We fit a height-adjustable windshield to a touring motorcycle, and the rider moves it from a handlebar switch.
We need a motorised lead screw actuator that sits inside the fairing and drives the screen's linkage.

1. Load: a screen and bracket of 2 kg plus wind. Rated force 300 N along the travel, either way; 600 N for short peaks.
2. Speed: 15 mm/s at rated load and 12 V, in runs of a few seconds.
3. Mounting: two M6 bolts, A and B, on raised posts in one plane. B lies 100.5 mm across the travel from A and 61 mm further along it.
4. Linkage: a fork with 30 mm between its cheeks and a bushed pin of 12 mm outside diameter, lying across the travel. The pin's middle runs 56 mm above the bolt plane, 68 mm from A towards B.
5. Travel: at least 50 mm, starting level with A and going towards B.
6. Room: 200 mm across, 190 mm along the travel and 135 mm high, without the lead. Mass up to 1.2 kg.
7. Supply: 12 V nominal, 9 to 16 V, at most 54 W at rated load. Our module reverses two wires and reads no position signal. It finds each end by the rise in current and cuts off at 8 A, up to 20 ms late. Running into the ends is therefore normal use.
8. The screen must stay where it is left, under 300 N, with the power off.
9. Environment: rain, wash water, road dust and vibration, from -20 to +60 °C.
10. Connection: a lead of at least 300 mm with a sealed two-way plug.
11. Volume: 15,000 a year. This is a middle-priced product; cost matters, but so does a quiet life without warranty claims.
12. The maker is a vehicle-component firm with machining, presswork, welding, moulding in plastic and rubber, casting and forging, extrusion, gear cutting, heat treatment and plating, in house or nearby, and the usual suppliers of standard and motor parts.

**Design reasoning**

**What the fork does to the mechanism**

The pin stands 56 mm above the bolts, so whatever drives it is pulled over as well as along. I put the screw 15.5 mm above the bolt plane, which leaves the pin 40.5 mm above the screw. At 300 N the tipping moment about the screw is 300 × 40.5 = 12 N m. That moment, more than the thrust, sizes the guides. The other hard case is running into the ends with the motor at full speed, because the module knows the end only by current.

**A motor across the end**

A gearmotor in line with the screw is the slimmest layout. But the motor and worm take 152 mm along their axis and the frame 146 mm, and 298 mm doesn't fit in 190. So the motor lies across the near end, turned up by 23 degrees.

The screw could sit directly on the gearbox output, which would save two gears and 18 mm of height. I offset it by 18 mm instead. The screw's near end is then free for an M4 end screw and washer that take its pull, and the gearbox bearings need not line up with the screw's. The height allows it: 119 mm of 135.

**From 5,500 rpm to 15 mm/s**

The module only reverses two wires, so a brushed motor needs no electronics of its own. A planetary reducer would waste less, but it runs backwards under load and would need a brake. A single-start worm with a lead angle of 4.8 degrees should hold by friction. It drives a 64-tooth acetal wheel, then a 17/19 spur pair, then a Tr12 screw with four starts and 12 mm lead.

- Speed: 5,500 / 64 × 17/19 = 77 rpm, and × 12 mm = 15.4 mm/s. A single-start thread of 3 mm pitch would give 3.8 mm/s.
- Torque: the motor gives about 16 N mm per ampere. At 4.5 A, less 1 A for its own friction, that is about 55 N mm.
- Force: I assume efficiencies of 0.44 for the worm, 0.95 for the spurs, 0.6 for the screw with its collar and 0.65 for the guides. The screw gets 0.055 × 64 × 0.44 × 19/17 × 0.95 = 1.64 N m, and the pin 2π × 1.64 / 0.012 × 0.6 × 0.65 = 335 N. At the 8 A cut-off it is about 670 N.

Screw thrust goes into the casting both ways: through a bronze collar one way, through the end screw and gear the other. None reaches the plastic gearbox.

**A short carriage that wants to tip**

Two 5.5 mm rods, 27 mm apart and 8 mm above the screw, guide the carriage. Each rod has a PTFE-lined bush at both ends of its bore, 14.4 mm between centres. At 600 N, with guide friction, the moment about the rods is 27 N m, which puts 930 N on each bush, or 34 MPa. Taken as resting freely at both ends, a rod bends most with the carriage at the near end, at about 600 MPa. Soft stainless 420 would yield, so the rods are hardened and ground.

The carriage is a sandwich: a forged brass nut, a glass-filled nylon block that holds the bushes, and a die-cast aluminium cap with the pin's boss. Four M4 screws clamp it and two 4 mm dowels carry the thrust. The cap's neck, three ribs 7 mm deep at the waist, sees about 105 MPa at 600 N. A380 yields at 160; damp glass-filled nylon would have nothing left, so the cap isn't moulded with the block.

The threads have 0.26 mm of axial play, so that at 300 N the nut can lean further than the rods let the carriage lean. At 600 N, near the motor end, I estimate about 1 degree for both, so the nut may begin to bind there. Thicker rods, or bushes further apart, must cure that before release. With the screw's own end play of 0.3 mm, the price is nearly 0.6 mm of free movement at the screen.

**Running into the ends**

At 14 V the armature can reach 14 / 0.016 = 875 rad/s. With about 9 × 10⁻⁶ kg m² it then holds 3.4 J. Two TPU bumpers at each end, 9 mm long and 50 Shore D, stop the carriage. I estimate 2 mm of squeeze and 1.8 kN, still to be tested. Solid metal lies about 3.5 mm past the first touch. Six rubber cushions between worm wheel and output hub soften the same blow for the teeth; if they fail, the hub's arms meet the wheel's vanes and it still drives.

**One casting to hold the lines**

A welded frame would need its bearing plates lined up afterwards. At 15,000 a year a die pays, so feet, both bearing walls, the gear pocket and the bumper seats are one A380 casting. Its walls are drafted, and side cores form the holes from each end. Only seats, joint faces and the motor's bolt holes are machined, and the gate is milled off. Two ribs, 4 mm thick and 9.5 mm high, tie the bearing walls together against the end blows. A side lug carries an M4 screw and nut as a third, light fixing.

The far wall's bore is 18 mm. The 16.5 mm nut barrel runs 2 mm into it at full travel, which saves length.

**Inside the gearmotor**

The housing is PBT moulded round four steel M6 inserts; three are used. Moulding gives the worm tunnel, bush seats and brush box in one piece.

The can is also the magnets' return path. With 340 conductors, 16 N mm per ampere means 0.30 mWb a pole. Half of it goes each way round: 0.148 mWb through 1.52 × 67.6 mm is 1.4 T. If the flux stayed within the magnets' 46 mm it would be 2.1 T, and the motor would lose torque. Torque per ampere is the first thing to measure.

The worm shaft runs in a middle and a self-aligning rear bush. A third only steadies its tip, with 0.1 mm of play, so that three bushes don't fight.

All bushes but the one at the screw's far end, clips, O-rings, fasteners, magnets, the rotor core, commutator, brushes and a thermal protector are bought.

**Water and wires**

O-rings seal the output shaft and the pressed steel cover, a rubber cord the can, and a wedge-shaped grommet the two wires. The lead passes round the gearbox and under the frame in an 8 mm sleeve, about 330 mm in all. Screw and rods stay open and greased; a bellows would need room at both ends of the travel.

**Building it and taking it apart**

1. Bumpers and near bushes go into the frame; collar and carriage are laid in.
2. The screw is wound through the nut from the far end, and the end bush pressed in behind it.
3. The rods slide in from the motor end and are clipped; then come the gear, washer and end screw.
4. The finished gearmotor enters its 23 mm pilot bore, which its 19 mm pinion passes through, and takes three M6 bolts.

The gearmotor can be changed by those three bolts. Its cover is crimped, so it is replaced whole.

**Against the brief**

- Force: to be tested. By calculation it is 335 N at 4.5 A and 670 N at 8 A, but the efficiencies are assumed, and at the 600 N peak the nut may bind near the motor end.
- Speed: to be tested. By calculation it is 15.4 mm/s at 12 V, only 3 per cent over the target, and a motor with more torque per ampere turns slower. At 9 V it is slower too. If the 12 V test falls short, the spur ratio must change.
- Mounting and pin: places and fit met; 7 mm holes for the M6 bolts, 100.5 mm across and 61 mm along, a 12 mm bore in a 29 mm boss, 15.5 + 40.5 = 56 mm above them and 68 mm from A. Strength isn't shown: 600 × 56 = 34 N m tips the frame, and the brief gives no point for the lug's M4. The buyer must offer one, or foot and tab be worked out without it.
- Travel: met, 55 mm, from 1.9 mm before bolt A to 53.1 mm past it.
- Room: met, 177 × 168 × 119 mm in 200 × 190 × 135. Mass: met, about 1.0 kg by estimate against 1.2.
- Power: to be tested with the force; by calculation 54 W gives 335 N. At start the motor can draw 18 A, over the 8 A cut-off; whether the module lets that pass is a question for the buyer.
- End runs: to be tested. At 16 V and -20 °C I estimate 2.7 kN, which takes the frame's ribs to about 150 MPa against a yield of 160. This is the thinnest margin of strength. It is too thin for a load that repeats: the ribs must be thicker, and fatigue of ribs and acetal teeth worked out.
- Holding: to be tested under vibration. The worm's friction angle is about 6 degrees, against a lead angle of 4.8 at the pitch circle and about 5.5 where the flanks touch. If the screen creeps, the worm needs a smaller lead angle.
- Weather and temperature: to be tested. The bare castings will stain, and the steel screw depends on its grease.
- Lead: met, about 330 mm with a sealed plug.
- Cost: not costed; quotes are still to be got.

design.py (build123d, millimetres) builds the pieces and their assembly, and ends with product, the parts list, where each made piece names the folder of its shop programs. Part 1 of 3:

FILE: design.py
"""Lead screw actuator for a motorcycle windshield: gearmotor, spur pair, four-start screw and carriage on a cast frame."""
import math
from functools import cache

from build123d import *


# ---------------------------------------------------------------- layout
# The frame's origin is on the gearmotor's output axis, in its mounting face; y runs along the screw.
MOTOR_TURN = 23  # the gearmotor is turned about its output axis
SCREW_Z = 18
ROD_X, ROD_RISE = 13.5, 8
ROD_Z = SCREW_Z + ROD_RISE
CARRIAGE_Y = 87.5
TRAVEL = (-44.4, 10.6)  # from one pair of bumpers to the other
EAR_CIRCLE, EAR_R = 47, 7.5
EAR_ANGLES = (105, 172.5, 7.5, 269)  # the first three are bolted
DIE_DRAFT, MOULD_DRAFT, CORE_DRAFT = 3, 1, 0.6
PRESS, TIGHT, RUN = 0.03, 0.08, 0.04  # on the diameter: interference in reamed seats and in coarser ones, and running play

# ---------------------------------------------------------------- frame
BED_Z, BED_T, BED_HALF, BED_CORNER = 2.5, 3.5, 24, 4
BED_TOP = BED_Z + BED_T
FRAME_END, END_WALL_T = 143, 9
FOOT_AT, FOOT_R, FOOT_HEEL, FOOT_ROOT_Y = (68, 45), 8, (40, 16), 92
TAB_AT, TAB_TIP_X, TAB_R, TAB_FLARE = (-32.5, 106), -41.5, 5.5, 9
FIXING_HOLE = 7  # clearance for the vehicle's M6 bolts
LUG_X, LUG_Y = -42, (10, 49)
PAD_X, PAD_Y, PAD_TOP, PAD_ROOF = -39, (11.5, 27), 12.5, 3
LUG_BOLT_AT, LUG_BOLT_HOLE, LUG_BOLT_ROOM = (-32.5, 20), 4.4, 9
KERB_X, KERB_TOP, RIB_T = -22.2, 8, 2.6
CHANNEL_X, CHANNEL_TOP, CHANNEL_T = 12.8, 15.5, 4  # the ribs under the rods tie the two hubs together when the carriage runs against the far bumpers
FLANGE_FRONT, FLANGE_WEB, FLANGE_BACK = 1.5, 6.7, 8.4
FLANGE_DIP, FLANGE_NECK, FLANGE_SHOULDER = (7, 30.5), (-23, -1), (-23, 19.5)
RECESS_X = (-21, 33.5)
BOLT_HOLE, BOLT_SEAT_D, BOLT_SEAT_Y = 6.6, 12, 7.6
POCKET_R, POCKET_WALL, POCKET_RIM, POCKET_FLOOR, POCKET_WAIST_R = 11, 2.2, -2, 7.5, 5  # room for the spur gears
PILOT_D, PILOT_L = 23, 2.4  # the bore that centres the gearmotor
HEAD_END, ROD_BOSS_R, SADDLE_R = 17.5, 4.3, 2
HUB_R, HUB_END, HUB_CONE_END, HUB_BORE, HUB_FACE_D = 8.3, 25.5, 14, 10, 17.5
END_HUB_R, END_HUB_Y, END_BORE = 11.2, 112, 18
STOP_HALF, STOP_TOP, STOP_L, STOP_SEAT_L, STOP_FLARE_L = 19, 22.5, 4, 5, 14  # a stepped pad seats and backs each bumper, and the ribs flare into the far ones
BUMPER_W, BUMPER_L, BUMPER_H, BUMPER_CORNER = 6, 9, 6.5, 0.5  # 50 Shore D; a pair at each end brakes the spinning armature before the carriage meets collar or hub
BUMPER_X, BUMPER_Z, BUMPER_PEG_D, BUMPER_PEG_L, BUMPER_PEG_AT, BUMPER_HOLE = 15, 16, 3, 4, 2, 2.7  # each is pegged into its seat, under a rod that keeps it there
END_FACE, END_FACE_Z = 142.7, 7  # the end wall is faced for the bush's flange and the rods' clips
NOSE_BOSS_R, NOSE_BOSS_END = 7.5, 16.5
LIGHTENERS = ((5.5, 9.3, 5, 15), (16.6, 5, 4.5, 6))  # cored holes on each side: x, z, diameter and floor
STOCK, LEAD_IN, CAST_R, GATE_FACE = 0.5, 0.4, 0.8, 143.6

# ---------------------------------------------------------------- screw, rods and spur gears
SCREW_D, SCREW_ROOT_D, SCREW_PITCH, SCREW_STARTS, SCREW_FLANK = 12, 8.5, 3, 4, 15  # Tr12x12(P3), ISO 2904
SCREW_LEAD = SCREW_PITCH * SCREW_STARTS
NUT_MINOR_D, NUT_MAJOR_D, THREAD_PLAY = 9.2, 12.5, 0.26  # the play lets the nut lean further than the rods do
JOURNAL_D, HEX_AF, HEX_PLAY = 8, 7, 0.1
HUB_BUSH_L, HUB_BUSH_FLANGE_D, HUB_BUSH_FLANGE_T = 7.5, 15, 1
END_BUSH_L, END_BUSH_BORE, END_FLANGE_D, END_FLANGE_T = 12, 8.1, 20.5, 1.2  # the far journal floats
COLLAR_D, COLLAR_T = 17.5, 3.04  # a slip fit on the journal, captive between the thread's shoulder and the PTFE face of the hub's bush
COLLAR_CHAMFER = 0.3  # on both mouths of its bore, clear of the radius at the shoulder
THREAD_Y = (HUB_END + HUB_BUSH_FLANGE_T + COLLAR_T, FRAME_END - END_BUSH_L - 1)
ROD_D, ROD_START, ROD_GRIP = 5.5, 3.5, 0.012  # a light press in the head, which only keeps the rod quiet
ROD_PIN_D, ROD_SHOULDER, ROD_END = 4, FRAME_END - END_WALL_T - 0.3, 144.6  # shoulder and clip hold the rod in the end wall, with play for its cast face
ROD_CLIP, NOSE_CLIP, HUB_CLIP, CLIP_PLAY = (3.2, 7, 0.6), (5, 11, 0.7), (6, 12, 0.7), 0.05  # DIN 6799 groove, outside and thickness
SPUR_MODULE, SPUR_TEETH, PINION_TEETH, SPUR_WIDTH, SPUR_BACKLASH = 1, 19, 17, 5.8, 0.08
SPUR_Y, SPUR_PLAY, SPUR_RECESS_D, SPUR_RECESS = 0.4, 0.3, 9.5, 1.2  # the recess takes the end screw's washer
SCREW_Y = (SPUR_Y + SPUR_RECESS, FRAME_END - 0.5)
END_TAP_D, END_TAP_L, END_DRILL_D, END_DRILL_L, END_CENTRE_D = 4, 7, 3.3, 9.5, 4.4  # M4
WASHER = (4.3, 9, 0.8)  # ISO 7089 M4

# ---------------------------------------------------------------- carriage, about the screw's axis
CARRIAGE_W, CARRIAGE_L = 47, 20
WING_Z, BLOCK_Z, CAP_Z, LAND_Z, BOSS_Z = -1.5, 1.5, 15.5, 22.5, 40.5
CAP_SCREW_PITCH, CAP_SCREW_HOLE = (39, 12), 4.3  # ISO 273 fine for M4, in cap, block and nut
NUT_D, NUT_L, BLOCK_LIP, WING_ROOT_X, FORGE_DRAFT = 16.5, 24, 2, 7.5, 4
BLOCK_WALL, BLOCK_ARCH_R, BLOCK_ROD_PLAY, BLOCK_WINDOW_Z = 2.1, 6.4, 0.4, 7.5
NUT_THREAD_L, NUT_RELIEF_D = 16, 13  # the thread lies between the rod bushes, and the barrel is relieved behind it
APRON_R, NUT_FACE_D = 10.7, 22  # the block's apron meets the collar if the bumpers bottom, and the nut's faced end backs it
ROD_BUSH, ROD_BUSH_SINK = (ROD_D, 6.5, 5), 0.3  # bore, outside and length; one at each end of a rod's bore takes the tipping moment
DOWEL_D, DOWEL_L, DOWEL_GRIP, DOWEL_HOLE_L = 4, 20, 0.02, 4  # two dowels carry the thrust from nut to cap
LAND_X, ARCH_EDGE_Z, CAP_WALL, CAP_DRAFT, LAND_FALL = 13.5, 18.5, 3, 1.5, 0.12
CAP_RIB_PITCH, CAP_RIB_T, CAP_RIB_WAIST, CAP_RIB_FOOT, CAP_BLEND = 10.3, 3.3, 7, 13, 1.3
BOSS_D, BOSS_L, BOSS_BORE = 18, 29, 12  # the bore, 12 H8 for the linkage's bushed pin

# ---------------------------------------------------------------- gear housing: z from the mounting face toward the cover
WALL = 2.2
WORM_OFFSET, WORM_Z = 30.5, 8
CUP_R, CUP_BACK_R, CUP_BACK, CUP_TOP = 33.85, 31.5, 2, 21.2
INSERT_D, INSERT_FLANGE_D, INSERT_FLANGE_T = 9.3, 11.5, 1  # the flange, which bears on the frame
INSERT_WAIST_D, INSERT_WAIST_Z, INSERT_FLUTES, FLUTE_R, FLUTE_DEPTH = 7.7, (3, 5.5), 12, 0.8, 0.45  # the ear is moulded into waist and flutes
ARM_ROOTS = (((13, 29.3), (-15, 28.5)), ((-29, 13), (-31, -7.5)), ((31, -1.4), (30.5, 9.5)), ((-28, -36), (6.5, -33)))
GUSSET_H, BRACE = 7, ((-3.8, 44.8), (-9.6, 31))
EJECTOR_AT, EJECTOR_D, ARM_DENT_AT, ARM_DENT, DENT_DEPTH = (-9.8, 38.3), 3, (-15.4, -43.4), (3.8, 1.8, -27), 0.3  # the dent's length, width and angle
TUNNEL_R, TUNNEL_END = 7.3, -31.5
BOX_R, BOX_HALF, BOX_X, BOX_CORNER = 21, 15, 22, 2
FLANGE_X, MOTOR_FACE = 40, 46.4
GASKET_CORD, GASKET_SEAT, GASKET_SET, GLAND_W = 1.7, 0.68, 0.6, 1.65  # the can's mouth radius wedges the cord into a gland round the brush holder
GASKET_FLOOR = MOTOR_FACE - GASKET_SET
RELIEF_R, RELIEF_Z = 37.5, 15.3
CAN_SCREWS = ((-5.4, 24.5), (-10.7, -24.2))  # about the armature's axis
CAN_PEGS, CAN_PEG_D = ((0.5, 24.6), (-3.5, -24.8)), 2.5  # they set the can in line with the housing's bushes
CAN_BOSS_R, CAN_BOSS_X, CAN_SCREW_D, CAN_SCREW_L, CAN_PILOT, CAN_PILOT_L = 4.3, (35, 33), 4, 10, 3.2, 10
MOTOR_FLANGE_CORNER, MOTOR_FLANGE_R = 15, 3
LIP_X, LIP_Y, LIP_H = 44, (-48, -16), 0.7
GATE_X, GATE_D = 30, 3  # the gate's pip on the back of the brush box
WEB = ((2.8, -33), (2.8, -52), (12, -57.5), (22, -59.5), (34, -60), (34, -47), (23, -47), (23, -33))
WEB_HOLLOW = ((7.2, -38.2), (7.2, -49), (1, -64), (32, -64), (32, -52), (21.2, -52), (21.2, -38.2))
WEB_Z, WEB_RIB = (12.4, 15), ((11, -37.3), (23, -38.8))
BOSS_HOLLOWS = (((36.8, -8.7), (42.3, -4.2), 10), ((35.2, -56.6), (42.3, -52), 15))  # two corners and the roof
EYELET_AT, EYELET_Z, EYELET_DISH_D = (12.5, -50.5), 13.4, 13
EYELET_D, EYELET_SHANK_D, EYELET_BORE, EYELET_T = 8.5, 7.2, 6.2, 0.4
EYELET_GAP, DISH_NOTCHES = (90, 45), ((235, 36), (303, 14))  # middle and arc
SHAFT_D, SEAL_CORD, SEAL_Z, SEAL_GLAND_D, SEAL_GLAND_W = 10, 1.5, 1.2, 12.4, 2
BIG_BUSH, SMALL_BUSH = (10, 14, 8), (6, 10, 6)  # ISO 2795 bore, outside and length
BUSH_Z = SEAL_Z + SEAL_GLAND_W
THRUST_WASHER = (10.1, 14, 0.3)  # between pinion and housing
TIP_BUSH_X, MID_BUSH_X, HOLDER_X, BALL_D = -25, 26, 38, 3
BUFFER_X, BUFFER_D, BUFFER_T, BUFFER_SET, THRUST_D, THRUST_T = TUNNEL_END + WALL, 5.5, 3, 2.6, 7, 0.61  # they take up the armature's end play
GROMMET_AT, GROMMET_W, GROMMET_T, GROMMET_Y, GROMMET_WEDGE = 5.5, 7.5, 4.5, (-22.5, -15.5), 5  # the notch that holds it
SQUEEZE = 0.12  # of grommet and cover plug
WIRE_D, WIRE_PITCH, SLEEVE_D = 2.5, 3.2, 8

# ---------------------------------------------------------------- cover
COVER_D, COVER_T, COVER_Z, COVER_SKIRT, COVER_EDGE = 69, 0.76, 22, 6.2, 1.7
SECTORS, SECTOR_R, SPOKE_W, SECTOR_CORNER, SECTOR_DEPTH, EMBOSS_SLOPE, EMBOSS_BLEND = 6, 28.3, 6.2, 3, 1.3, 36, 0.8
DIMPLE_D, DIMPLE_DEPTH, COVER_HOLE = 8.4, 1, 3.2
COVER_TURN, FOLDS, FOLD_ARC, FOLD_H, FOLD_IN = 35, (0, 90, 180), 13.5, 1.5, 0.7  # the rim is folded in at three places
COVER_PLAY, RIM_SEAL_BORE, RIM_GLAND_Z = 0.1, 65, 18.8
RIM_LEAD_L, RIM_LEAD_ANGLE = 1.1, 20  # a lead-in, coined inside the rim, takes the cover over its greased seal
COVER_PLUG_D, COVER_PLUG_T, PLUG_BARB_D, PLUG_BARB_H = 6.5, 0.8, 4, 0.6

# ---------------------------------------------------------------- worm stage
WORM_MODULE, WHEEL_TEETH, WORM_LEAD_ANGLE, WORM_FLANK, WORM_BACKLASH = 0.8, 64, 4.8, 14.5, 0.08
WHEEL_SHIFT, WHEEL_EXTRA = 0.9, 0.3  # the acetal teeth are shifted out and made thick, and the steel thread is thinned to suit
WHEEL_MODULE = WORM_MODULE / math.cos(math.radians(WORM_LEAD_ANGLE))
WORM_PITCH = math.pi * WHEEL_MODULE
WHEEL_PITCH_R = WHEEL_MODULE * WHEEL_TEETH / 2
WORM_PITCH_R = WORM_OFFSET - WHEEL_PITCH_R
WORM_THREAD_T = WORM_PITCH / 2 - 2 * WHEEL_SHIFT * WHEEL_MODULE * math.tan(math.radians(WORM_FLANK)) - WHEEL_EXTRA - WORM_BACKLASH
WORM_D, WORM_ROOT_D, WORM_TURNS, WORM_NECK_D = 9.8, 6.2, 8, 6.1
WORM_PIP_D, WORM_CONE_L, WORM_CENTRE_D = 1.6, 0.8, 3.35  # the thrust ball sits on the cone of the centre hole
WHEEL_TEETH_Z, WHEEL_RIM_R, WHEEL_DRUM_R, WHEEL_HUB_T, WHEEL_WEB_Z, WHEEL_TOP = (4.6, 12.6), 23.5, 25.2, 1.8, (8.1, 10.1), 16
WHEEL_PLAY, WHEEL_FLOAT, WHEEL_RIBS, WHEEL_RIB_T, WHEEL_RIB_Z = 0.24, 0.15, 6, 1.2, 5.6
VANES, VANE_T, VANE_START = 3, 3, 10.3  # the wheel's vanes stand between the hub's arms, with a cushion on each side
CUSHION_R, CUSHION_T, CUSHION_CORNER, CUSHION_SET = (11.7, 23), 6, 1.5, 0.15
LOBE_W, LOBE_R, LOBE_ROOT_R, LOBE_CORNER, LOBE_T = 7.2, 23, 9.5, 2.4, 4.76
DISC_T, DISC_D = 0.61, 46
LOBE_Z = BUSH_Z + BIG_BUSH[2] + 0.2
DISC_Z = LOBE_Z + LOBE_T
CLIP_Z = DISC_Z + DISC_T
OUTPUT_Z = (-13, 18.7)

# ---------------------------------------------------------------- motor: z along the armature, from the wheel's axis
CAN_D, CAN_FLATS, CAN_CORNER, CAN_T, CAN_END, CAN_END_R, CAN_ROOT_R = 40, 28, 3.2, 1.52, 114, 3, 1.3  # the wall carries the magnets' flux from pole to pole
CAN_FLANGE_GROW, CAN_SCREW_HOLE = 0.8, 4.3
CAN_PEG_HOLE, CAN_SLOT_RUN = CAN_PEG_D + RUN, 0.8  # the upper peg stands in a round hole, the lower in a slot that points at it and is so much longer than wide
DOME_D, DOME_END, DOME_R, DOME_ROOT_R, PIP_D, PIP_H, PIP_SLOPE = 12.4, 119, 2.1, 1.4, 6, 1.5, 35
RETAINER_Z, RETAINER_T, RETAINER_CROWN_R, RETAINER_HOLE, RETAINER_SET = CAN_END - CAN_END_R, 0.46, 9, 10, 0.3  # it springs 0.3 on the rear bush, with about 30 N
STAKE_W, STAKE_DEPTH, STAKE_Z = 6, 0.55, ((49.5, 52.1), (108.7, RETAINER_Z - RETAINER_T))
MAGNET_Z, MAGNET_W, AIR_GAP = (62, 108), 22, 0.5
CORE_D, CORE_Z, CORE_SLOTS, CORE_BORE, SLOT_R, SLOT_MOUTH = 23.8, (62, 102), 10, 8, (6.1, 9.4), 1.4
COIL_END, COMMUTATOR_D, COMMUTATOR_Z = 5.5, 13, (38.5, 53.5)
REAR_BUSH, TIP_PLAY = (6, 11, 7), 0.1  # bore, sphere and length; the worm's tip is only steadied, so that three bushes don't fight
SEAT_R = DOME_ROOT_R + CAN_T  # the sphere seats on the mouth of the dome
REAR_BUSH_Z = CAN_END - CAN_T + SEAT_R - math.sqrt((REAR_BUSH[1] / 2 + SEAT_R) ** 2 - (DOME_D / 2 + DOME_ROOT_R) ** 2)
THRUST_PLATE_D, THRUST_PLATE_T = 8.1, 0.91  # a hard, greased seat for the thrust ball, on the floor of the dome
THRUST_PLATE_Z = DOME_END - CAN_T - THRUST_PLATE_T
BALL_Z = THRUST_PLATE_Z - BALL_D / 2
WORM_SHAFT_Z = (BUFFER_X + BUFFER_SET + THRUST_T, BALL_Z - BALL_D + WORM_CENTRE_D / 2 / math.tan(math.radians(30)))
HOLDER_PLAY, HOLDER_T, HOLDER_TOP = 0.1, 1.6, 54
KEEPER_Z, KEEPER_BORE = MID_BUSH_X + BIG_BUSH[2] + 0.3, 11  # a cup on the holder keeps the middle bush in
HOLDER_GATE_AT = (0, 12.5)  # the gate's pip under the holder's floor ends free in the brush box
BRUSH_ANGLE, BRUSH_W, BRUSH_END, BRUSH_PLAY = 65, 5, 11.9, 0.1
PARK_D, PARK_AT, PARK_BACK, PARK_DEPTH = 1.3, 10, 0.6, 2  # two pins of the assembly nest reach through the holder's floor and park the brushes
SPRING_D, SPRING_WIRE, SPRING_L, SPRING_FREE = 4.2, 0.4, 4.5, 7.5
GUIDE_W, GUIDE_START, PEG_D, PEG_HOLE, PEG_HEAD, PEG_AT = 10.4, 7.6, 1.4, 1.6, (2.4, 0.8), (11.2, 3.8)
GUIDE_TOP = HOLDER_X + HOLDER_T + BRUSH_W + BRUSH_PLAY
PLATE_T, PLATE_SIZE, PLATE_CORNER, PLATE_SLOT, LINK_D = 0.46, (7, 10.6), 2, (4.4, 1.3), 0.8
PROTECTOR, PROTECTOR_AT = (3.4, 11, 6.5), (9, -3.5)
CHOKE_D, CHOKE_L, CHOKE_AT, CAPACITOR, CAPACITOR_AT = 4, 6, (3, -12.5), (2.6, 6, 5), (-9.2, 3)

# ---------------------------------------------------------------- plug
PLUG_BODY, PLUG_TAIL, PLUG_LATCH, PLUG_WALL = (18.5, 15, 11), (7, 10, 7), (10, 2, 5), 1.3
PLUG_AT, PLUG_TURN = (40, 104, -5), (21, -34, -5)
TERMINAL = (14, 2.6, 2.6)

UP = (Align.CENTER, Align.CENTER, Align.MIN)
DOWN = (Align.CENTER, Align.CENTER, Align.MAX)
WORM_PLANE = Plane(origin=(0, -WORM_OFFSET, WORM_Z), x_dir=(0, 0, -1), z_dir=(1, 0, 0))


# ================================================================ helpers
def polar(radius, angle):
    return radius * math.cos(math.radians(angle)), radius * math.sin(math.radians(angle))


def slope(angle):
    return math.tan(math.radians(angle))


def across(y):
    """The frame's cross plane at y; its normal points to the gearmotor."""
    return Plane.XZ.offset(-y)


def belt(*circles):
    """The face inside a belt laid anticlockwise round circles (x, y, radius); a negative radius is a hollow, none a corner."""
    circles = [(Vector(c[0], c[1]), c[2] if len(c) > 2 else 0) for c in circles]
    runs = []
    for (a, ra), (b, rb) in zip(circles, circles[1:] + circles[:1]):
        way = (b - a).normalized()
        normal = way.rotate(Axis.Z, -math.degrees(math.acos((ra - rb) / (b - a).length)))
        runs.append((a + normal * ra, b + normal * rb))
    edges = []
    for (start, end), (onward, _), (_, radius) in zip(runs, runs[1:] + runs[:1], circles[1:] + circles[:1]):
        edges.append(Edge.make_line(start, end))
        if radius:
            edges.append(Edge.make_tangent_arc(end, (end - start).normalized(), onward))
    return Face(Wire(edges))


def turned(*points):
    """A solid of revolution about z through points (radius, z) or (radius, z, edge radius)."""
    with BuildPart() as body:
        with BuildSketch(Plane.XZ) as section:
            Polygon(*[p[:2] for p in points], align=None)
            for r, z, radius in (p for p in points if len(p) > 2):
                fillet(section.vertices().sort_by_distance((r, z, 0))[0], radius)
        revolve(axis=Axis.Z)
    return body.part


def arc_of(points, middle, arc):
    """So many degrees of a solid of revolution about z, through points (radius, z)."""
    section = Face(Wire.make_polygon([(r, 0, z) for r, z in points]))
    return Rot(0, 0, middle - arc / 2) * Solid.revolve(section, arc, Axis.Z)


def drafted(face, plane, height, draft):
    """A prism that narrows from the plane; a negative height goes against its normal."""
    face = face.faces()[0]
    face = face if face.normal_at().Z * height > 0 else -face
    return Solid.extrude_taper(plane * face, plane.z_dir * height, draft)


def parted(face, plane, up, down, draft):
    """A prism that narrows both ways from its parting plane."""
    return drafted(face, plane, up, draft) + drafted(face, plane, -down, draft)


def crowned(solid, radius):
    """A prism with its upper edges rounded."""
    return solid.fillet(radius, solid.faces().sort_by(Axis.Z)[-1].edges())


def flatted(diameter, flats, corner):
    """A circle with two flats across x: the section of the motor."""
    with BuildSketch() as section:
        Circle(diameter / 2)
        Rectangle(flats, 2 * diameter, mode=Mode.INTERSECT)
        fillet(section.vertices(), corner)
    return section.face()


def hexagon(flats):
    with BuildSketch() as section:
        RegularPolygon(flats / 2, 6, major_radius=False)
    return section.face()


def helical(root_r, tip_r, pitch_r, thickness, flank, pitch, starts, leads):
    """A right-hand thread along z, from 0; a crest lies on +x there. thickness is measured at pitch_r."""
    lead = pitch * starts
    radii = [root_r + (tip_r - root_r) * k / 6 for k in range(7)]
    half = [180 * (thickness + 2 * (pitch_r - r) * slope(flank)) / lead for r in radii]
    edges = []
    for middle in (360 * k / starts for k in range(starts)):
        rising = [polar(r, middle - h) for r, h in zip(radii, half)]
        falling = [polar(r, middle + h) for r, h in zip(radii, half)][::-1]
        edges += [Edge.make_spline([Vector(p) for p in rising]), Edge.make_three_point_arc(rising[-1], polar(tip_r, middle), falling[0]),
                  Edge.make_spline([Vector(p) for p in falling]),
                  Edge.make_three_point_arc(falling[-1], polar(root_r, middle + 180 / starts), polar(root_r, middle + 360 / starts - half[0]))]
    turn = Solid.extrude_linear_with_rotation(Face(Wire(edges)), (0, 0, 0), (0, 0, lead), 360)
    bottom, top = turn.faces().filter_by(GeomType.PLANE).sort_by(Axis.Z)
    flanks = [Pos(0, 0, lead * k) * f for k in range(leads) for f in turn.faces().filter_by(GeomType.PLANE, reverse=True)]
    return Solid(Shell([bottom, *flanks, Pos(0, 0, lead * (leads - 1)) * top])).fix()


def involute(module, teeth, backlash, flank=20, shift=0):
    """The outline of a gear with a tooth on +x."""
    pitch_r = module * teeth / 2
    base_r, tip_r, root_r = pitch_r * math.cos(math.radians(flank)), pitch_r + (1 + shift) * module, pitch_r - (1.25 - shift) * module
    roll = lambda r: math.tan(a := math.acos(min(base_r / r, 1))) - a
    half = lambda r: math.degrees(((math.pi / 2 + 2 * shift * slope(flank)) * module - backlash) / (2 * pitch_r) + roll(pitch_r) - roll(r))
    edges = []
    for middle in (360 * k / teeth for k in range(teeth)):
        rising = [polar(r, middle - half(r)) for r in (root_r, tip_r - module, tip_r)]
        falling = [polar(r, middle + half(r)) for r in (tip_r, tip_r - module, root_r)]
        if root_r < base_r:
            foot = [polar(base_r, middle + way * half(base_r)) for way in (-1, 1)]
            edges += [Edge.make_line(rising[0], foot[0]), Edge.make_line(foot[1], falling[-1])]
            flanks = [foot[0], *rising[1:]], [*falling[:2], foot[1]]
        else:
            flanks = rising, falling
        edges += [Edge.make_three_point_arc(*flanks[0]), Edge.make_three_point_arc(rising[-1], polar(tip_r, middle), falling[0]), Edge.make_three_point_arc(*flanks[1]),
                  Edge.make_three_point_arc(falling[-1], polar(root_r, middle + 180 / teeth), polar(root_r, middle + 360 / teeth - half(root_r)))]
    face = Face(Wire(edges))
    return face if face.normal_at().Z > 0 else -face


def clip_groove(clip, start):
    """What is turned out of a shaft for an E-clip."""
    groove, outside, thickness = clip
    return turned((groove / 2, start), (outside / 2, start), (outside / 2, start + thickness + CLIP_PLAY), (groove / 2, start + thickness + CLIP_PLAY))


def hex_flats(start, end):
    """What is milled off a shaft to leave its hexagon."""
    with BuildPart() as waste:
        with BuildSketch(Plane.XY.offset(start)):
            Circle(SCREW_D)
            add(hexagon(HEX_AF), mode=Mode.SUBTRACT)
        extrude(amount=end - start)
    return waste.part


# ================================================================ frame
FRAME_EARS = [polar(EAR_CIRCLE, angle + MOTOR_TURN) for angle in EAR_ANGLES[:3]]
RIM_R = POCKET_R + POCKET_WALL
BED_PLANE = Plane.XY.offset(BED_Z)
NOSE_FLOOR = POCKET_FLOOR + SMALL_BUSH[2]
STOP_Y = [CARRIAGE_Y + end + side * (CARRIAGE_L / 2 + BUMPER_L) for end, side in zip(TRAVEL, (-1, 1))]  # the faces behind the bumpers
BUMPERS = [Pos(x, y, BUMPER_Z) * Rot(0, 0, turn) for y, turn in zip(STOP_Y, (0, 180)) for x in (-BUMPER_X, BUMPER_X)]


def bed_outline():
    tab_x, tab_y = TAB_TIP_X + TAB_R, TAB_AT[1]
    flare_x, corner_x, corner_y = -BED_HALF - TAB_FLARE, BED_HALF - BED_CORNER, FRAME_END + 1 - BED_CORNER
    return belt((-BED_HALF + 2, FLANGE_WEB), (BED_HALF - 2, FLANGE_WEB), (*FOOT_HEEL, BED_CORNER), (*FOOT_AT, FOOT_R), (BED_HALF + FOOT_R, FOOT_ROOT_Y, -FOOT_R),
                (corner_x, corner_y, BED_CORNER), (-corner_x, corner_y, BED_CORNER),
                (flare_x, tab_y + 2 * TAB_FLARE, -TAB_FLARE), (tab_x, tab_y + 2, TAB_R), (tab_x, tab_y - 2, TAB_R), (flare_x, tab_y - 2 * TAB_FLARE, -TAB_FLARE),
                (-BED_HALF - BED_CORNER, LUG_Y[1] + BED_CORNER + 1, -BED_CORNER), (LUG_X + BED_CORNER, LUG_Y[1] - BED_CORNER, BED_CORNER),
                (LUG_X + BED_CORNER, LUG_Y[0] + BED_CORNER, BED_CORNER), (-BED_HALF + 2, LUG_Y[0]))


def flange_outline():
    top, left, right = FRAME_EARS
    return belt((*left, EAR_R), (0, 0, RIM_R + 0.5), (*right, EAR_R), (FLANGE_DIP[0] + 2, FLANGE_DIP[1] + 8, -8), (*top, EAR_R),
                (FLANGE_SHOULDER[0] - 3, FLANGE_SHOULDER[1] - 1, -3), (FLANGE_NECK[0] - 3, FLANGE_NECK[1] + 2, -3))


def bearing_wall(hub_r):
    """The section of a wall that carries both rods and, between them, the screw."""
    apart = math.hypot(ROD_X, ROD_RISE)
    to_hub, to_rod = hub_r + SADDLE_R + 0.1, ROD_BOSS_R + SADDLE_R + 0.1
    x, z = polar(to_hub, math.degrees(math.atan2(ROD_RISE, ROD_X) + math.acos((apart**2 + to_hub**2 - to_rod**2) / (2 * apart * to_hub))))
    foot = ROD_X + ROD_BOSS_R + (ROD_Z - BED_Z) * slope(DIE_DRAFT / 2)
    return belt((-foot, BED_Z), (foot, BED_Z), (ROD_X, ROD_Z, ROD_BOSS_R), (x, SCREW_Z + z, -SADDLE_R), (0, SCREW_Z, hub_r), (-x, SCREW_Z + z, -SADDLE_R), (-ROD_X, ROD_Z, ROD_BOSS_R))


def pedestal(section, start, end, height):
    """A section drawn out from y = start to end, its ends drafted; start and end hold at the given height above the parting."""
    lean = abs(height) * slope(DIE_DRAFT / 2)
    plan = Pos(0, (start + end) / 2) * Face.make_rect(8 * BED_HALF, end - start + 2 * lean)
    return Solid.extrude(across(start - 2) * section, (0, end - start + 4, 0)) & drafted(plan, BED_PLANE, math.copysign(2 * BED_HALF, height), DIE_DRAFT / 2)


def arch(z, radius):
    """A round boss at z, with flanks that open to the parting."""
    half = radius + abs(z - BED_Z) * slope(DIE_DRAFT)
    return belt((-half, BED_Z), (half, BED_Z), (0, z, radius)) if z > BED_Z else belt((half, BED_Z), (-half, BED_Z), (0, z, radius))


def frame_recess():
    """The flange is thinner between its ears."""
    left, right = RECESS_X
    lean = (ROD_Z - BED_TOP) * slope(DIE_DRAFT / 2)
    plan = belt((left, FLANGE_WEB - lean), (right, FLANGE_WEB - lean), (right + 3, FLANGE_BACK + 2), (left - 3, FLANGE_BACK + 2))
    return drafted(plan, Plane.XY.offset(2 * ROD_Z - BED_TOP), 2 * (BED_TOP - ROD_Z), DIE_DRAFT / 2)


def gear_pocket():
    """Two round rooms with a waist, so that the pilot bore closes round more than half of the gearmotor's ring."""
    r = POCKET_R + 0.3
    waist = math.sqrt((r + POCKET_WAIST_R + 0.02) ** 2 - (SCREW_Z / 2) ** 2)
    plan = belt((0, 0, r), (waist, SCREW_Z / 2, -POCKET_WAIST_R), (0, SCREW_Z, r), (-waist, SCREW_Z / 2, -POCKET_WAIST_R))
    return drafted(plan, across(POCKET_RIM - STOCK), POCKET_RIM - POCKET_FLOOR, DIE_DRAFT - 0.8)


def core_pin(x, z, diameter, root, tip):
    """A tapered pin along y, from its root to its tip."""
    r = diameter / 2
    return Pos(x, 0, z) * Rot(-90, 0, 0) * turned((0, root), (r, root), (r - abs(tip - root) * slope(DIE_DRAFT - 0.8), tip), (0, tip))


def frame_pins():
    """The pins of the two side cores, at the flange and at the end wall; the holes are machined afterwards."""
    floor, rods = POCKET_FLOOR - 1, (-ROD_X, ROD_X)
    front = [core_pin(0, SCREW_Z, HUB_BORE - 2 * STOCK, floor, HUB_END + 2), core_pin(0, 0, SMALL_BUSH[1] - 2 * STOCK, floor, NOSE_FLOOR - STOCK),
             *[core_pin(x, z, BOLT_HOLE - STOCK, -1, FLANGE_BACK + 1.5) for x, z in FRAME_EARS],
             *[core_pin(x, ROD_Z, ROD_D - 2 * STOCK, FLANGE_FRONT - 1, HEAD_END - 3) for x in rods],
             *[core_pin(side * x, z, d, floor if x < POCKET_R else FLANGE_FRONT - 1, tip) for x, z, d, tip in LIGHTENERS for side in (-1, 1)]]
    rear = [core_pin(0, SCREW_Z, END_BORE - 1.5 * STOCK, FRAME_END + 1, END_HUB_Y - 1), *[core_pin(x, ROD_Z, ROD_PIN_D - STOCK, FRAME_END + 1, FRAME_END - END_WALL_T - 1) for x in rods]]
    return front, rear


def frame_cores():
    """What the die under the bed forms: hollows in both hubs and walls, the holes for the bumpers' pegs, and the room for the lug's screw."""
    head_y, wall_y, hub_y, hub_l = (POCKET_FLOOR + HEAD_END) / 2 + 0.5, FRAME_END - END_WALL_T / 2, (END_HUB_Y + FRAME_END) / 2, FRAME_END - END_HUB_Y - 3.8
    hollows = [(0, HUB_END - 4.5, 12, 5.5, SCREW_Z - 7.5), (0, hub_y, 20, hub_l, SCREW_Z - 11.5)]
    for side in (-1, 1):
        hollows += [(side * (ROD_X - 0.5), head_y, 6.6, 5.5, ROD_Z - 5.5), (side * (ROD_X + 1), wall_y, 4.4, 5.2, ROD_Z - 5), (side * 8.8, hub_y, 4.2, hub_l + 0.4, SCREW_Z - 8.5)]
    cores = [drafted(belt(*[(x + i * (width / 2 - 2), y + j * (length / 2 - 2), 2) for i, j in ((-1, -1), (1, -1), (1, 1), (-1, 1))]), BED_PLANE, top - BED_Z, DIE_DRAFT)
             for x, y, width, length, top in hollows]
    mouth, depth = BUMPER_HOLE / 2, BUMPER_Z - BED_Z
    cores += [place * Pos(0, BUMPER_PEG_AT) * turned((0, -depth), (mouth + depth * slope(DIE_DRAFT), -depth), (mouth, 0), (0, 0)) for place in BUMPERS]
    roof, r = PAD_TOP - PAD_ROOF, LUG_BOLT_ROOM / 2
    return [*cores, drafted(belt((KERB_X - 4, PAD_Y[0] + 3.5, 1.6), (LUG_BOLT_AT[0] + 1, PAD_Y[0] + 3.5, 1.6)), BED_PLANE, roof - BED_Z, DIE_DRAFT),
            Pos(*LUG_BOLT_AT) * turned((0, BED_Z), (r + 0.2, BED_Z), (r - 0.4, roof), (LUG_BOLT_HOLE / 2 + PAD_ROOF * slope(2 * DIE_DRAFT), roof), (LUG_BOLT_HOLE / 2, PAD_TOP), (0, PAD_TOP))]


def channel_rib(x):
    half, foot = CHANNEL_T / 2, CHANNEL_T / 2 + CAST_R
    return belt((x - foot, BED_TOP - 1), (x + foot, BED_TOP - 1), (x + foot + 0.1, BED_TOP), (x + foot, BED_TOP + CAST_R + 0.01, -CAST_R), (x, CHANNEL_TOP - half + 0.25, half - 0.25),
                (x - foot, BED_TOP + CAST_R + 0.01, -CAST_R), (x - foot - 0.1, BED_TOP))


def stop_pad(left, right, start, end, step):
    """A pad in line with the ribs; from y = step[0] to step[1] it is cut down to the bumpers' seat."""
    inset, top = CAST_R + (STOP_TOP - BED_Z) * slope(DIE_DRAFT / 2), STOP_TOP - CAST_R
    pad = pedestal(belt((left, BED_Z), (right, BED_Z), (right - inset, top, CAST_R), (left + inset, top, CAST_R)), start, end, BUMPER_Z - BED_Z)
    room = Pos(0, sum(step) / 2) * Face.make_rect(4 * STOP_HALF, step[1] - step[0] + 2 * BUMPER_H * slope(DIE_DRAFT / 2))
    return pad - drafted(room, Plane.XY.offset(BUMPER_Z + BUMPER_H), -BUMPER_H, DIE_DRAFT / 2)


def stop_pads():
    """A pad on each side of the head, and one across the end hub."""
    (near, far), inner = STOP_Y, 2 * BUMPER_X - STOP_HALF
    return [*[stop_pad(left, right, HEAD_END - 1, near + STOP_SEAT_L, (near, near + BUMPER_L)) for left, right in ((-STOP_HALF, -inner), (inner, STOP_HALF))],
            stop_pad(-STOP_HALF, STOP_HALF, far - STOP_SEAT_L, far + STOP_L, (far - BUMPER_L, far))]


def rib_flare():
    """The right rib widens inward, as far as the hub's bore."""
    r = CHANNEL_T / 2 - 0.3
    plan = belt((CHANNEL_X, END_HUB_Y - STOP_FLARE_L, r), (CHANNEL_X, END_HUB_Y + r, r), (END_BORE / 2 + r, END_HUB_Y + r, r))
    return crowned(drafted(plan, Plane.XY.offset(BED_TOP - 1), CHANNEL_TOP - BED_TOP + 0.7, DIE_DRAFT / 2), CAST_R)


@cache
def frame_casting():
    front_pins, rear_pins = frame_pins()
    with BuildPart() as frame:
        # flange, with a pad at each bolt and the wall round the spur gears
        add(drafted(flange_outline(), across(FLANGE_BACK + 1), FLANGE_BACK + 1 - FLANGE_FRONT, DIE_DRAFT / 2))
        add(parted(Pos(0, FLANGE_BACK + 0.5 - 10) * Face.make_rect(8 * BED_HALF, 20), BED_PLANE, 2 * BED_HALF, BED_HALF, DIE_DRAFT / 2), mode=Mode.INTERSECT)
        add(frame_recess(), mode=Mode.SUBTRACT)
        for ear in FRAME_EARS:
            add(drafted(Pos(*ear) * Face(Wire.make_circle(EAR_R - 0.4)), across(FLANGE_FRONT), FLANGE_FRONT + STOCK, DIE_DRAFT))
        add(drafted(belt((0, 0, RIM_R + 0.1), (0, SCREW_Z, RIM_R + 0.1)), across(FLANGE_WEB - 1), FLANGE_WEB - 1 - POCKET_RIM + STOCK, DIE_DRAFT / 2))
        # bed with foot, tab and lug
        add(crowned(drafted(bed_outline(), BED_PLANE, BED_T, DIE_DRAFT), CAST_R))
        for x in (-CHANNEL_X, CHANNEL_X):
            add(Solid.extrude(across(HEAD_END - 1) * channel_rib(x), (0, FRAME_END - END_WALL_T - HEAD_END + 2, 0)))
        kerb = belt((KERB_X, LUG_Y[0] + RIB_T, RIB_T / 2), (KERB_X, FRAME_END - END_WALL_T, RIB_T / 2))
        add(crowned(drafted(kerb, Plane.XY.offset(BED_TOP - 1), KERB_TOP - BED_TOP + 1, DIE_DRAFT), CAST_R))
        pad = belt((PAD_X + 1.5, PAD_Y[0] + 2.5, 1.7), (PAD_X + 8, PAD_Y[0] + 2, 3), (KERB_X - 2.5, PAD_Y[0] + 2, 2), (KERB_X - 2.5, PAD_Y[1] - 2, 2), (PAD_X + 5.5, PAD_Y[1] - 5, 5.4))
        add(crowned(drafted(pad, Plane.XY.offset(BED_TOP - 1), PAD_TOP - BED_TOP + 1, DIE_DRAFT), CAST_R))
        # head with hub, and end wall
        add(pedestal(bearing_wall(HUB_R - 0.2), FLANGE_WEB - 1, HEAD_END, ROD_Z - BED_Z))
        add(pedestal(arch(SCREW_Z, HUB_R), FLANGE_WEB, HUB_END + STOCK, SCREW_Z + HUB_R - BED_Z))
        add(Pos(0, 0, SCREW_Z) * Rot(-90, 0, 0) * turned((0, FLANGE_WEB - 1), (RIM_R, FLANGE_WEB - 1), (RIM_R, POCKET_FLOOR + 0.5), (HUB_R - 0.5, HUB_CONE_END), (0, HUB_CONE_END)))
        add(pedestal(bearing_wall(END_HUB_R), FRAME_END - END_WALL_T, FRAME_END, ROD_Z - BED_Z))
        add(pedestal(arch(SCREW_Z, END_HUB_R + 0.15), END_HUB_Y, FRAME_END - 1, SCREW_Z + END_HUB_R - BED_Z))
        add([*stop_pads(), rib_flare(), mirror(rib_flare(), Plane.YZ, mode=Mode.PRIVATE)])
        add(pedestal(arch(0, RIM_R - 0.2), FLANGE_WEB, POCKET_FLOOR + POCKET_WALL, -RIM_R))
        add(pedestal(arch(0, NOSE_BOSS_R), FLANGE_WEB, NOSE_BOSS_END, -NOSE_BOSS_R))
        # cored hollows and holes
        for core in (gear_pocket(), *front_pins, *rear_pins, *frame_cores()):
            add(core, mode=Mode.SUBTRACT)
        with Locations((*FOOT_AT, BED_Z), (*TAB_AT, BED_Z)):
            Cone(FIXING_HOLE / 2, FIXING_HOLE / 2 + BED_T * slope(2 * DIE_DRAFT), BED_T, align=UP, mode=Mode.SUBTRACT)
    return frame.part

def make_frame():
    along = Rot(-90, 0, 0)
    with BuildPart() as frame:
        add(frame_casting())
        # faces that meet the gearmotor
        with BuildSketch(across(POCKET_RIM)):
            add(belt((0, 0, RIM_R + 1), (0, SCREW_Z, RIM_R + 1)))
        extrude(amount=2 * STOCK, mode=Mode.SUBTRACT)
        for x, z in FRAME_EARS:
            with Locations(Pos(x, 0, z) * along):
                Cylinder(EAR_R, 2 * STOCK, align=DOWN, mode=Mode.SUBTRACT)
                Cylinder(BOLT_HOLE / 2, FLANGE_BACK + 1, align=UP, mode=Mode.SUBTRACT)
            with Locations(Pos(x, BOLT_SEAT_Y, z) * along):
                Cylinder(BOLT_SEAT_D / 2, 2, align=UP, mode=Mode.SUBTRACT)
        with Locations(across(GATE_FACE)):  # where the gate is milled off
            Box(2 * BED_HALF, 4 * BED_TOP, 2, align=DOWN, mode=Mode.SUBTRACT)
        with Locations(Pos(0, END_FACE, END_FACE_Z)):
            Box(2 * BED_HALF, 2, 2 * SCREW_Z, align=(Align.CENTER, Align.MIN, Align.MIN), mode=Mode.SUBTRACT)
        # seats of the screw's bushes, in line
        hub, face, end = HUB_BORE / 2, HUB_FACE_D / 2, END_BORE / 2
        add(Pos(0, 0, SCREW_Z) * along * turned(
            (0, POCKET_FLOOR - 2), (face, POCKET_FLOOR - 2), (face, POCKET_FLOOR), (hub + LEAD_IN, POCKET_FLOOR), (hub, POCKET_FLOOR + LEAD_IN), (hub, HUB_END), (face, HUB_END), (face, HUB_END + 3),
            (0, HUB_END + 3)), mode=Mode.SUBTRACT)
        add(Pos(0, 0, SCREW_Z) * along * turned((0, END_HUB_Y - 1), (end, END_HUB_Y - 1), (end, END_FACE - LEAD_IN), (end + LEAD_IN, END_FACE), (0, END_FACE)), mode=Mode.SUBTRACT)
        # pilot bore and seat of the output shaft's bush, in line
        nose, pilot = SMALL_BUSH[1] / 2, PILOT_D / 2
        add(along * turned((0, POCKET_RIM), (pilot + LEAD_IN, POCKET_RIM), (pilot, POCKET_RIM + LEAD_IN), (pilot, POCKET_RIM + PILOT_L), (0, POCKET_RIM + PILOT_L)), mode=Mode.SUBTRACT)
        add(along * turned((0, POCKET_FLOOR - 2), (face, POCKET_FLOOR - 2), (face, POCKET_FLOOR), (nose + LEAD_IN, POCKET_FLOOR), (nose, POCKET_FLOOR + LEAD_IN), (nose, NOSE_FLOOR), (0, NOSE_FLOOR)), mode=Mode.SUBTRACT)
        # rod seats
        for x in (-ROD_X, ROD_X):
            with Locations(Pos(x, POCKET_RIM, ROD_Z) * along):
                Cylinder(ROD_D / 2, HEAD_END + 1 - POCKET_RIM, align=UP, mode=Mode.SUBTRACT)
            with Locations(Pos(x, END_FACE, ROD_Z) * along):
                Cylinder(ROD_PIN_D / 2, END_WALL_T + 1, align=DOWN, mode=Mode.SUBTRACT)
    return frame.part


def make_bumper():
    root, tip = BUMPER_PEG_D / 2, BUMPER_PEG_D / 2 - BUMPER_PEG_L * slope(CORE_DRAFT)
    with BuildPart() as bumper:
        with BuildSketch():
            RectangleRounded(BUMPER_W, BUMPER_L, BUMPER_CORNER, align=(Align.CENTER, Align.MIN))
        extrude(amount=BUMPER_H, taper=CORE_DRAFT)
        with Locations((0, BUMPER_PEG_AT)):
            add(turned((0, -BUMPER_PEG_L), (tip - LEAD_IN, -BUMPER_PEG_L), (tip, 2 * LEAD_IN - BUMPER_PEG_L), (root, 0), (0, 0)))
    return bumper.part


# ================================================================ screw, rods and spur gears
def screw_thread(root_d, tip_d, thickness, leads):
    return helical(root_d / 2, tip_d / 2, (SCREW_D - SCREW_PITCH / 2) / 2, thickness, SCREW_FLANK, SCREW_PITCH, SCREW_STARTS, leads)


SCREW_HEX_END = SPUR_Y + SPUR_WIDTH + SPUR_PLAY / 2
COLLAR_Y = THREAD_Y[0] - COLLAR_T


def make_lead_screw():  # the thread is cut, not rolled
    (start, end), (first, last), r = THREAD_Y, SCREW_Y, (JOURNAL_D - RUN) / 2
    with BuildPart() as screw:
        add(Pos(0, 0, start) * screw_thread(SCREW_ROOT_D, SCREW_D, (SCREW_PITCH - THREAD_PLAY) / 2, math.ceil((end - start) / SCREW_LEAD)))
        with Locations((0, 0, end)):
            Box(2 * SCREW_D, 2 * SCREW_D, SCREW_LEAD, align=UP, mode=Mode.SUBTRACT)
        # the near journal, with the gear's hexagon and the tapped hole for the end screw
        add(turned((0, first), (r - LEAD_IN, first), (r, first + LEAD_IN), (r, start), (0, start)) - hex_flats(first, SCREW_HEX_END))
        add(Pos(0, 0, first) * turned((0, 0), (END_CENTRE_D / 2, 0), (END_TAP_D / 2, (END_CENTRE_D - END_TAP_D) / 2 / slope(30)), (END_TAP_D / 2, END_TAP_L), (END_DRILL_D / 2, END_TAP_L),
                                      (END_DRILL_D / 2, END_DRILL_L), (0, END_DRILL_L + END_DRILL_D / 2 / slope(59))), mode=Mode.SUBTRACT)
        add(turned((0, end), (r, end), (r, last - LEAD_IN), (r - LEAD_IN, last), (0, last)))
    return screw.part


def make_thrust_collar():
    with BuildPart() as collar:
        Cylinder(COLLAR_D / 2, COLLAR_T, align=UP)
        Hole(JOURNAL_D / 2)
        chamfer(collar.edges().filter_by(GeomType.CIRCLE).sort_by(SortBy.RADIUS)[:2], COLLAR_CHAMFER)
    return collar.part


def make_end_bush():
    r, bore, flange, top = (END_BORE + PRESS) / 2, END_BUSH_BORE / 2, END_FLANGE_D / 2, END_BUSH_L + END_FLANGE_T
    with BuildPart() as bush:
        add(turned((bore, 0), (r - LEAD_IN, 0), (r, LEAD_IN), (r, END_BUSH_L), (flange, END_BUSH_L), (flange, top), (bore, top)))
        chamfer(bush.edges().group_by(Axis.Z)[0].sort_by(SortBy.RADIUS)[0], LEAD_IN)
    return bush.part


ROD_SEAT_END = HEAD_END - 0.5


def make_guide_rod():
    r, pin, grip = (ROD_D - PRESS) / 2, (ROD_PIN_D - PRESS) / 2, (ROD_D + ROD_GRIP) / 2
    with BuildPart() as rod:
        add(turned((0, ROD_START), (grip - LEAD_IN, ROD_START), (grip, ROD_START + LEAD_IN), (grip, ROD_SEAT_END), (r, HEAD_END), (r, ROD_SHOULDER - 0.3), (r - 0.3, ROD_SHOULDER),
                   (pin, ROD_SHOULDER), (pin, ROD_END - LEAD_IN), (pin - LEAD_IN, ROD_END), (0, ROD_END)))  # pin and press end
        add(clip_groove(ROD_CLIP, END_FACE), mode=Mode.SUBTRACT)
    return rod.part


def gear_on_hexagon(teeth):
    with BuildPart() as gear:
        with BuildSketch():
            add(involute(SPUR_MODULE, teeth, SPUR_BACKLASH))
            add(hexagon(HEX_AF + HEX_PLAY), mode=Mode.SUBTRACT)
        extrude(amount=SPUR_WIDTH)
    return gear.part


def make_spur_gear():
    with BuildPart() as gear:
        add(gear_on_hexagon(SPUR_TEETH))
        Cylinder(SPUR_RECESS_D / 2, SPUR_RECESS, align=UP, mode=Mode.SUBTRACT)
    return gear.part


def make_pinion():
    return gear_on_hexagon(PINION_TEETH)


# ================================================================ carriage
CAP_SCREWS = [(i * CAP_SCREW_PITCH[0] / 2, j * CAP_SCREW_PITCH[1] / 2) for i in (-1, 1) for j in (-1, 1)]
DOWELS = [(i * CAP_SCREW_PITCH[0] / 2, 0) for i in (-1, 1)]
NUT_Y = (BLOCK_LIP - CARRIAGE_L / 2, BLOCK_LIP - CARRIAGE_L / 2 + NUT_L)


def nut_forging():
    (start, end), r = NUT_Y, NUT_D / 2
    crown = r * slope(FORGE_DRAFT)
    with BuildPart() as nut:
        add(Rot(-90, 0, 0) * turned((0, start - crown - 1), (r, start - 1, 1), (r, end - crown, 1), (0, end)))
        for side in (-1, 1):
            with BuildSketch(mode=Mode.PRIVATE) as wing:
                with Locations((side * (WING_ROOT_X + CARRIAGE_W / 2) / 2, 0)):
                    RectangleRounded(CARRIAGE_W / 2 - WING_ROOT_X, CARRIAGE_L, 1)
            add(parted(wing.sketch_local, Plane.XY, BLOCK_Z, -WING_Z, FORGE_DRAFT))
    return nut.part


def make_drive_nut():
    start = THREAD_Y[0] - CARRIAGE_Y
    start += SCREW_LEAD * math.floor((NUT_Y[0] - start) / SCREW_LEAD)
    with BuildPart() as nut:
        add(nut_forging())
        with Locations(*CAP_SCREWS):
            Hole(CAP_SCREW_HOLE / 2)
        with Locations(*DOWELS):
            Hole((DOWEL_D - DOWEL_GRIP) / 2)
        with Locations(across(NUT_Y[0])):
            Cylinder(NUT_FACE_D / 2, 2 * BLOCK_LIP, align=UP, mode=Mode.SUBTRACT)
        with Locations(across(NUT_Y[0] + NUT_THREAD_L)):
            Cylinder(NUT_RELIEF_D / 2, NUT_L, align=DOWN, mode=Mode.SUBTRACT)
        add(Rot(-90, 0, 0) * Pos(0, 0, start) * screw_thread(NUT_MINOR_D, NUT_MAJOR_D, (SCREW_PITCH + THREAD_PLAY) / 2, 3), mode=Mode.SUBTRACT)
    return nut.part


SADDLE_BORE_R = NUT_D / 2 + 0.4


def block_cores():
    """What one side core forms, from the front face to the middle: the window, and both rod bores with their bush seats."""
    rod_r, seat_r, reach, floor = (ROD_D + BLOCK_ROD_PLAY) / 2, seat_radius(ROD_BUSH), CARRIAGE_L / 2, ROD_BUSH_SINK + ROD_BUSH[2]
    with BuildSketch() as window:
        with Locations((0, (BLOCK_WINDOW_Z + CAP_Z - BLOCK_WALL) / 2)):
            Rectangle(2 * (ROD_X - 2.5), CAP_Z - BLOCK_WALL - BLOCK_WINDOW_Z)
        Circle(SADDLE_BORE_R + BLOCK_WALL, mode=Mode.SUBTRACT)
        with Locations((-ROD_X, ROD_RISE), (ROD_X, ROD_RISE)):
            Circle(rod_r + BLOCK_WALL, mode=Mode.SUBTRACT)
        fillet(window.vertices(), 0.3)
    bore = turned((0, 0), (seat_r + ROD_BUSH_SINK, 0), (seat_r, ROD_BUSH_SINK), (seat_r, floor), (rod_r, floor), (rod_r - 0.05, reach), (0, reach))
    return [drafted(window.face(), across(-reach), BLOCK_WALL / 2 - reach, CORE_DRAFT), *[Pos(x, -reach, ROD_RISE) * Rot(-90, 0, 0) * bore for x in (-ROD_X, ROD_X)]]


def block_bore():
    """What the two side cores form on the screw's axis: the hole in the apron, and behind it the saddle for the nut."""
    end, face, along = CARRIAGE_L / 2, NUT_Y[0], Rot(-90, 0, 0)
    return (along * turned((0, -end), (BLOCK_ARCH_R + 0.1, -end), (BLOCK_ARCH_R, face), (0, face)),
            along * turned((0, face), (SADDLE_BORE_R, face), (SADDLE_BORE_R + (end - face) * slope(CORE_DRAFT), end), (0, end)))


def make_slide_block():
    front, height = -CARRIAGE_L / 2, CAP_Z - BLOCK_Z
    with BuildPart() as block:
        with BuildSketch(across(front)):
            lean = height * slope(CORE_DRAFT)
            Polygon((-CARRIAGE_W / 2, BLOCK_Z), (CARRIAGE_W / 2, BLOCK_Z), (CARRIAGE_W / 2 - lean, CAP_Z), (lean - CARRIAGE_W / 2, CAP_Z), align=None)
        extrude(amount=-CARRIAGE_L)
        # apron round the screw, thickest where the nut backs it
        outline = belt((APRON_R + 0.05, BLOCK_Z), (-APRON_R - 0.05, BLOCK_Z), (0, 0, APRON_R))
        disc = turned((0, front), (APRON_R + 1, front), (APRON_R + 1, NUT_Y[0] - 0.5), (SADDLE_BORE_R, NUT_Y[0]), (0, NUT_Y[0]))
        add(Solid.extrude(across(front) * outline, (0, BLOCK_LIP, 0)) & Rot(-90, 0, 0) * disc)
        add(block_bore(), mode=Mode.SUBTRACT)
        for core in block_cores():
            add([core, Rot(0, 0, 180) * core], mode=Mode.SUBTRACT)
        # holes for the screws and the dowels, narrowest beside the rods
        for places, diameter in ((CAP_SCREWS, CAP_SCREW_HOLE), (DOWELS, DOWEL_D + RUN)):
            low, high = (diameter / 2 + abs(z - ROD_RISE) * slope(CORE_DRAFT) for z in (BLOCK_Z, CAP_Z))
            with Locations(*places):
                add(turned((0, BLOCK_Z), (low, BLOCK_Z), (diameter / 2, ROD_RISE), (high, CAP_Z), (0, CAP_Z)), mode=Mode.SUBTRACT)
    return block.part


def lozenge(x, width, length):
    """A plan that is widest on the cap's parting, which runs across its middle."""
    lean = length / 2 * slope(CAP_DRAFT)
    left, right = x - width / 2, x + width / 2
    return belt((left + lean, -length / 2), (right - lean, -length / 2), (right, 0), (right - lean, length / 2), (left + lean, length / 2), (left, 0))


def rib_blend(x, z, radius):
    """The fillets on both sides of a rib, where it meets a round whose axis lies along x at this height."""
    half, r, reach = CAP_RIB_T / 2 - 0.2, radius - 0.04, CAP_BLEND + 0.05
    return Pos(x, 0, z) * Rot(0, 90, 0) * turned((0, -half - reach), (r, -half - reach), (r, -half, CAP_BLEND), (r + reach, -half), (r + reach, half), (r, half, CAP_BLEND), (r, half + reach), (0, half + reach))


def cap_hollows():
    """What the core under the cap forms: the hollow below the arch and the four screw holes."""
    half, depth = LAND_X + 1, LAND_Z - CAP_Z - CAP_WALL - 0.6
    hollow = drafted(belt((-half + 3, -2, 3), (half - 3, -2, 3), (half - 3, 2, 3), (-half + 3, 2, 3)), Plane.XY.offset(CAP_Z), depth, 20)
    r, lean = CAP_SCREW_HOLE / 2, (LAND_Z - CAP_Z) * slope(DIE_DRAFT + 1)
    return [hollow, *[Pos(x, y) * turned((0, CAP_Z), (r + lean, CAP_Z), (r, LAND_Z), (0, LAND_Z)) for x, y in CAP_SCREWS]]


def boss_pin():
    r, reach = BOSS_BORE / 2 - STOCK / 2, BOSS_L / 2 + 1
    return Pos(0, 0, BOSS_Z) * Rot(0, 90, 0) * turned((0, 0), (r - reach * slope(DIE_DRAFT - 0.5), 0), (r, reach), (0, reach))


@cache
def cap_casting():
    half, waist_z, crest = CARRIAGE_L / 2, (LAND_Z + BOSS_Z - BOSS_D / 2) / 2 + 0.5, LAND_Z - 0.3
    arch_r = (half**2 + (crest - ARCH_EDGE_Z) ** 2) / (2 * (crest - ARCH_EDGE_Z))
    with BuildSketch(Plane.YZ) as neck:
        with BuildLine():
            side = ThreePointArc((CAP_RIB_FOOT / 2, ARCH_EDGE_Z + 1), (CAP_RIB_WAIST / 2, waist_z), (CAP_RIB_FOOT / 2 - 1, BOSS_Z - BOSS_D / 2 + 3))
            mirror(side, Plane.YZ)
            Line(side @ 0, (-(side @ 0).X, (side @ 0).Y))
            Line(side @ 1, (-(side @ 1).X, (side @ 1).Y))
        make_face()
    with BuildPart() as cap:
        with BuildSketch(Plane.YZ):
            with BuildLine():
                Polyline((-half, ARCH_EDGE_Z), (-half, CAP_Z), (half, CAP_Z), (half, ARCH_EDGE_Z))
                ThreePointArc((half, ARCH_EDGE_Z), (0, crest), (-half, ARCH_EDGE_Z))
            make_face()
        extrude(amount=LAND_X + 1, both=True)
        with BuildSketch(Plane.XY.offset(CAP_Z)):
            for side in (-1, 1):
                add(lozenge(side * (CARRIAGE_W / 2 + LAND_X) / 2, CARRIAGE_W / 2 - LAND_X + 0.4, CARRIAGE_L))
        extrude(amount=LAND_Z - CAP_Z)
        with BuildSketch(Plane.YZ):
            Polygon((-half, CAP_Z), (half, CAP_Z), (half, LAND_Z - LAND_FALL), (0, LAND_Z), (-half, LAND_Z - LAND_FALL), align=None)
        extrude(amount=CARRIAGE_W, both=True, mode=Mode.INTERSECT)
        for x in (-CAP_RIB_PITCH, 0, CAP_RIB_PITCH):
            rib = Solid.extrude(lozenge(x, CAP_RIB_T, CARRIAGE_L), (0, 0, BOSS_Z)) + rib_blend(x, crest - arch_r, arch_r) + rib_blend(x, BOSS_Z, BOSS_D / 2)
            add(Solid.extrude(Pos(-CARRIAGE_W / 2, 0, 0) * neck.sketch.face(), (CARRIAGE_W, 0, 0)) & rib)
        crown = BOSS_D / 2 * slope(CAP_DRAFT)
        add(Pos(0, 0, BOSS_Z) * Rot(0, 90, 0) * Rot(0, 0, 180) * turned((0, -BOSS_L / 2 - crown), (BOSS_D / 2, -BOSS_L / 2, 0.5), (BOSS_D / 2, BOSS_L / 2, 0.5), (0, BOSS_L / 2 + crown)))
        add([*cap_hollows(), boss_pin(), Rot(0, 0, 180) * boss_pin()], mode=Mode.SUBTRACT)
    return cap.part


def make_carriage_cap():
    with BuildPart() as cap:
        add(cap_casting())
        with Locations(Pos(0, 0, BOSS_Z) * Rot(0, 90, 0)):
            Cylinder(BOSS_BORE / 2, 2 * BOSS_L, mode=Mode.SUBTRACT)
        r = (DOWEL_D + PRESS) / 2
        for x, y in DOWELS:
            add(Pos(x, y, CAP_Z) * turned((0, 0), (r + LEAD_IN, 0), (r, LEAD_IN), (r, DOWEL_HOLE_L), (0, DOWEL_HOLE_L + r / slope(59))), mode=Mode.SUBTRACT)
    return cap.part
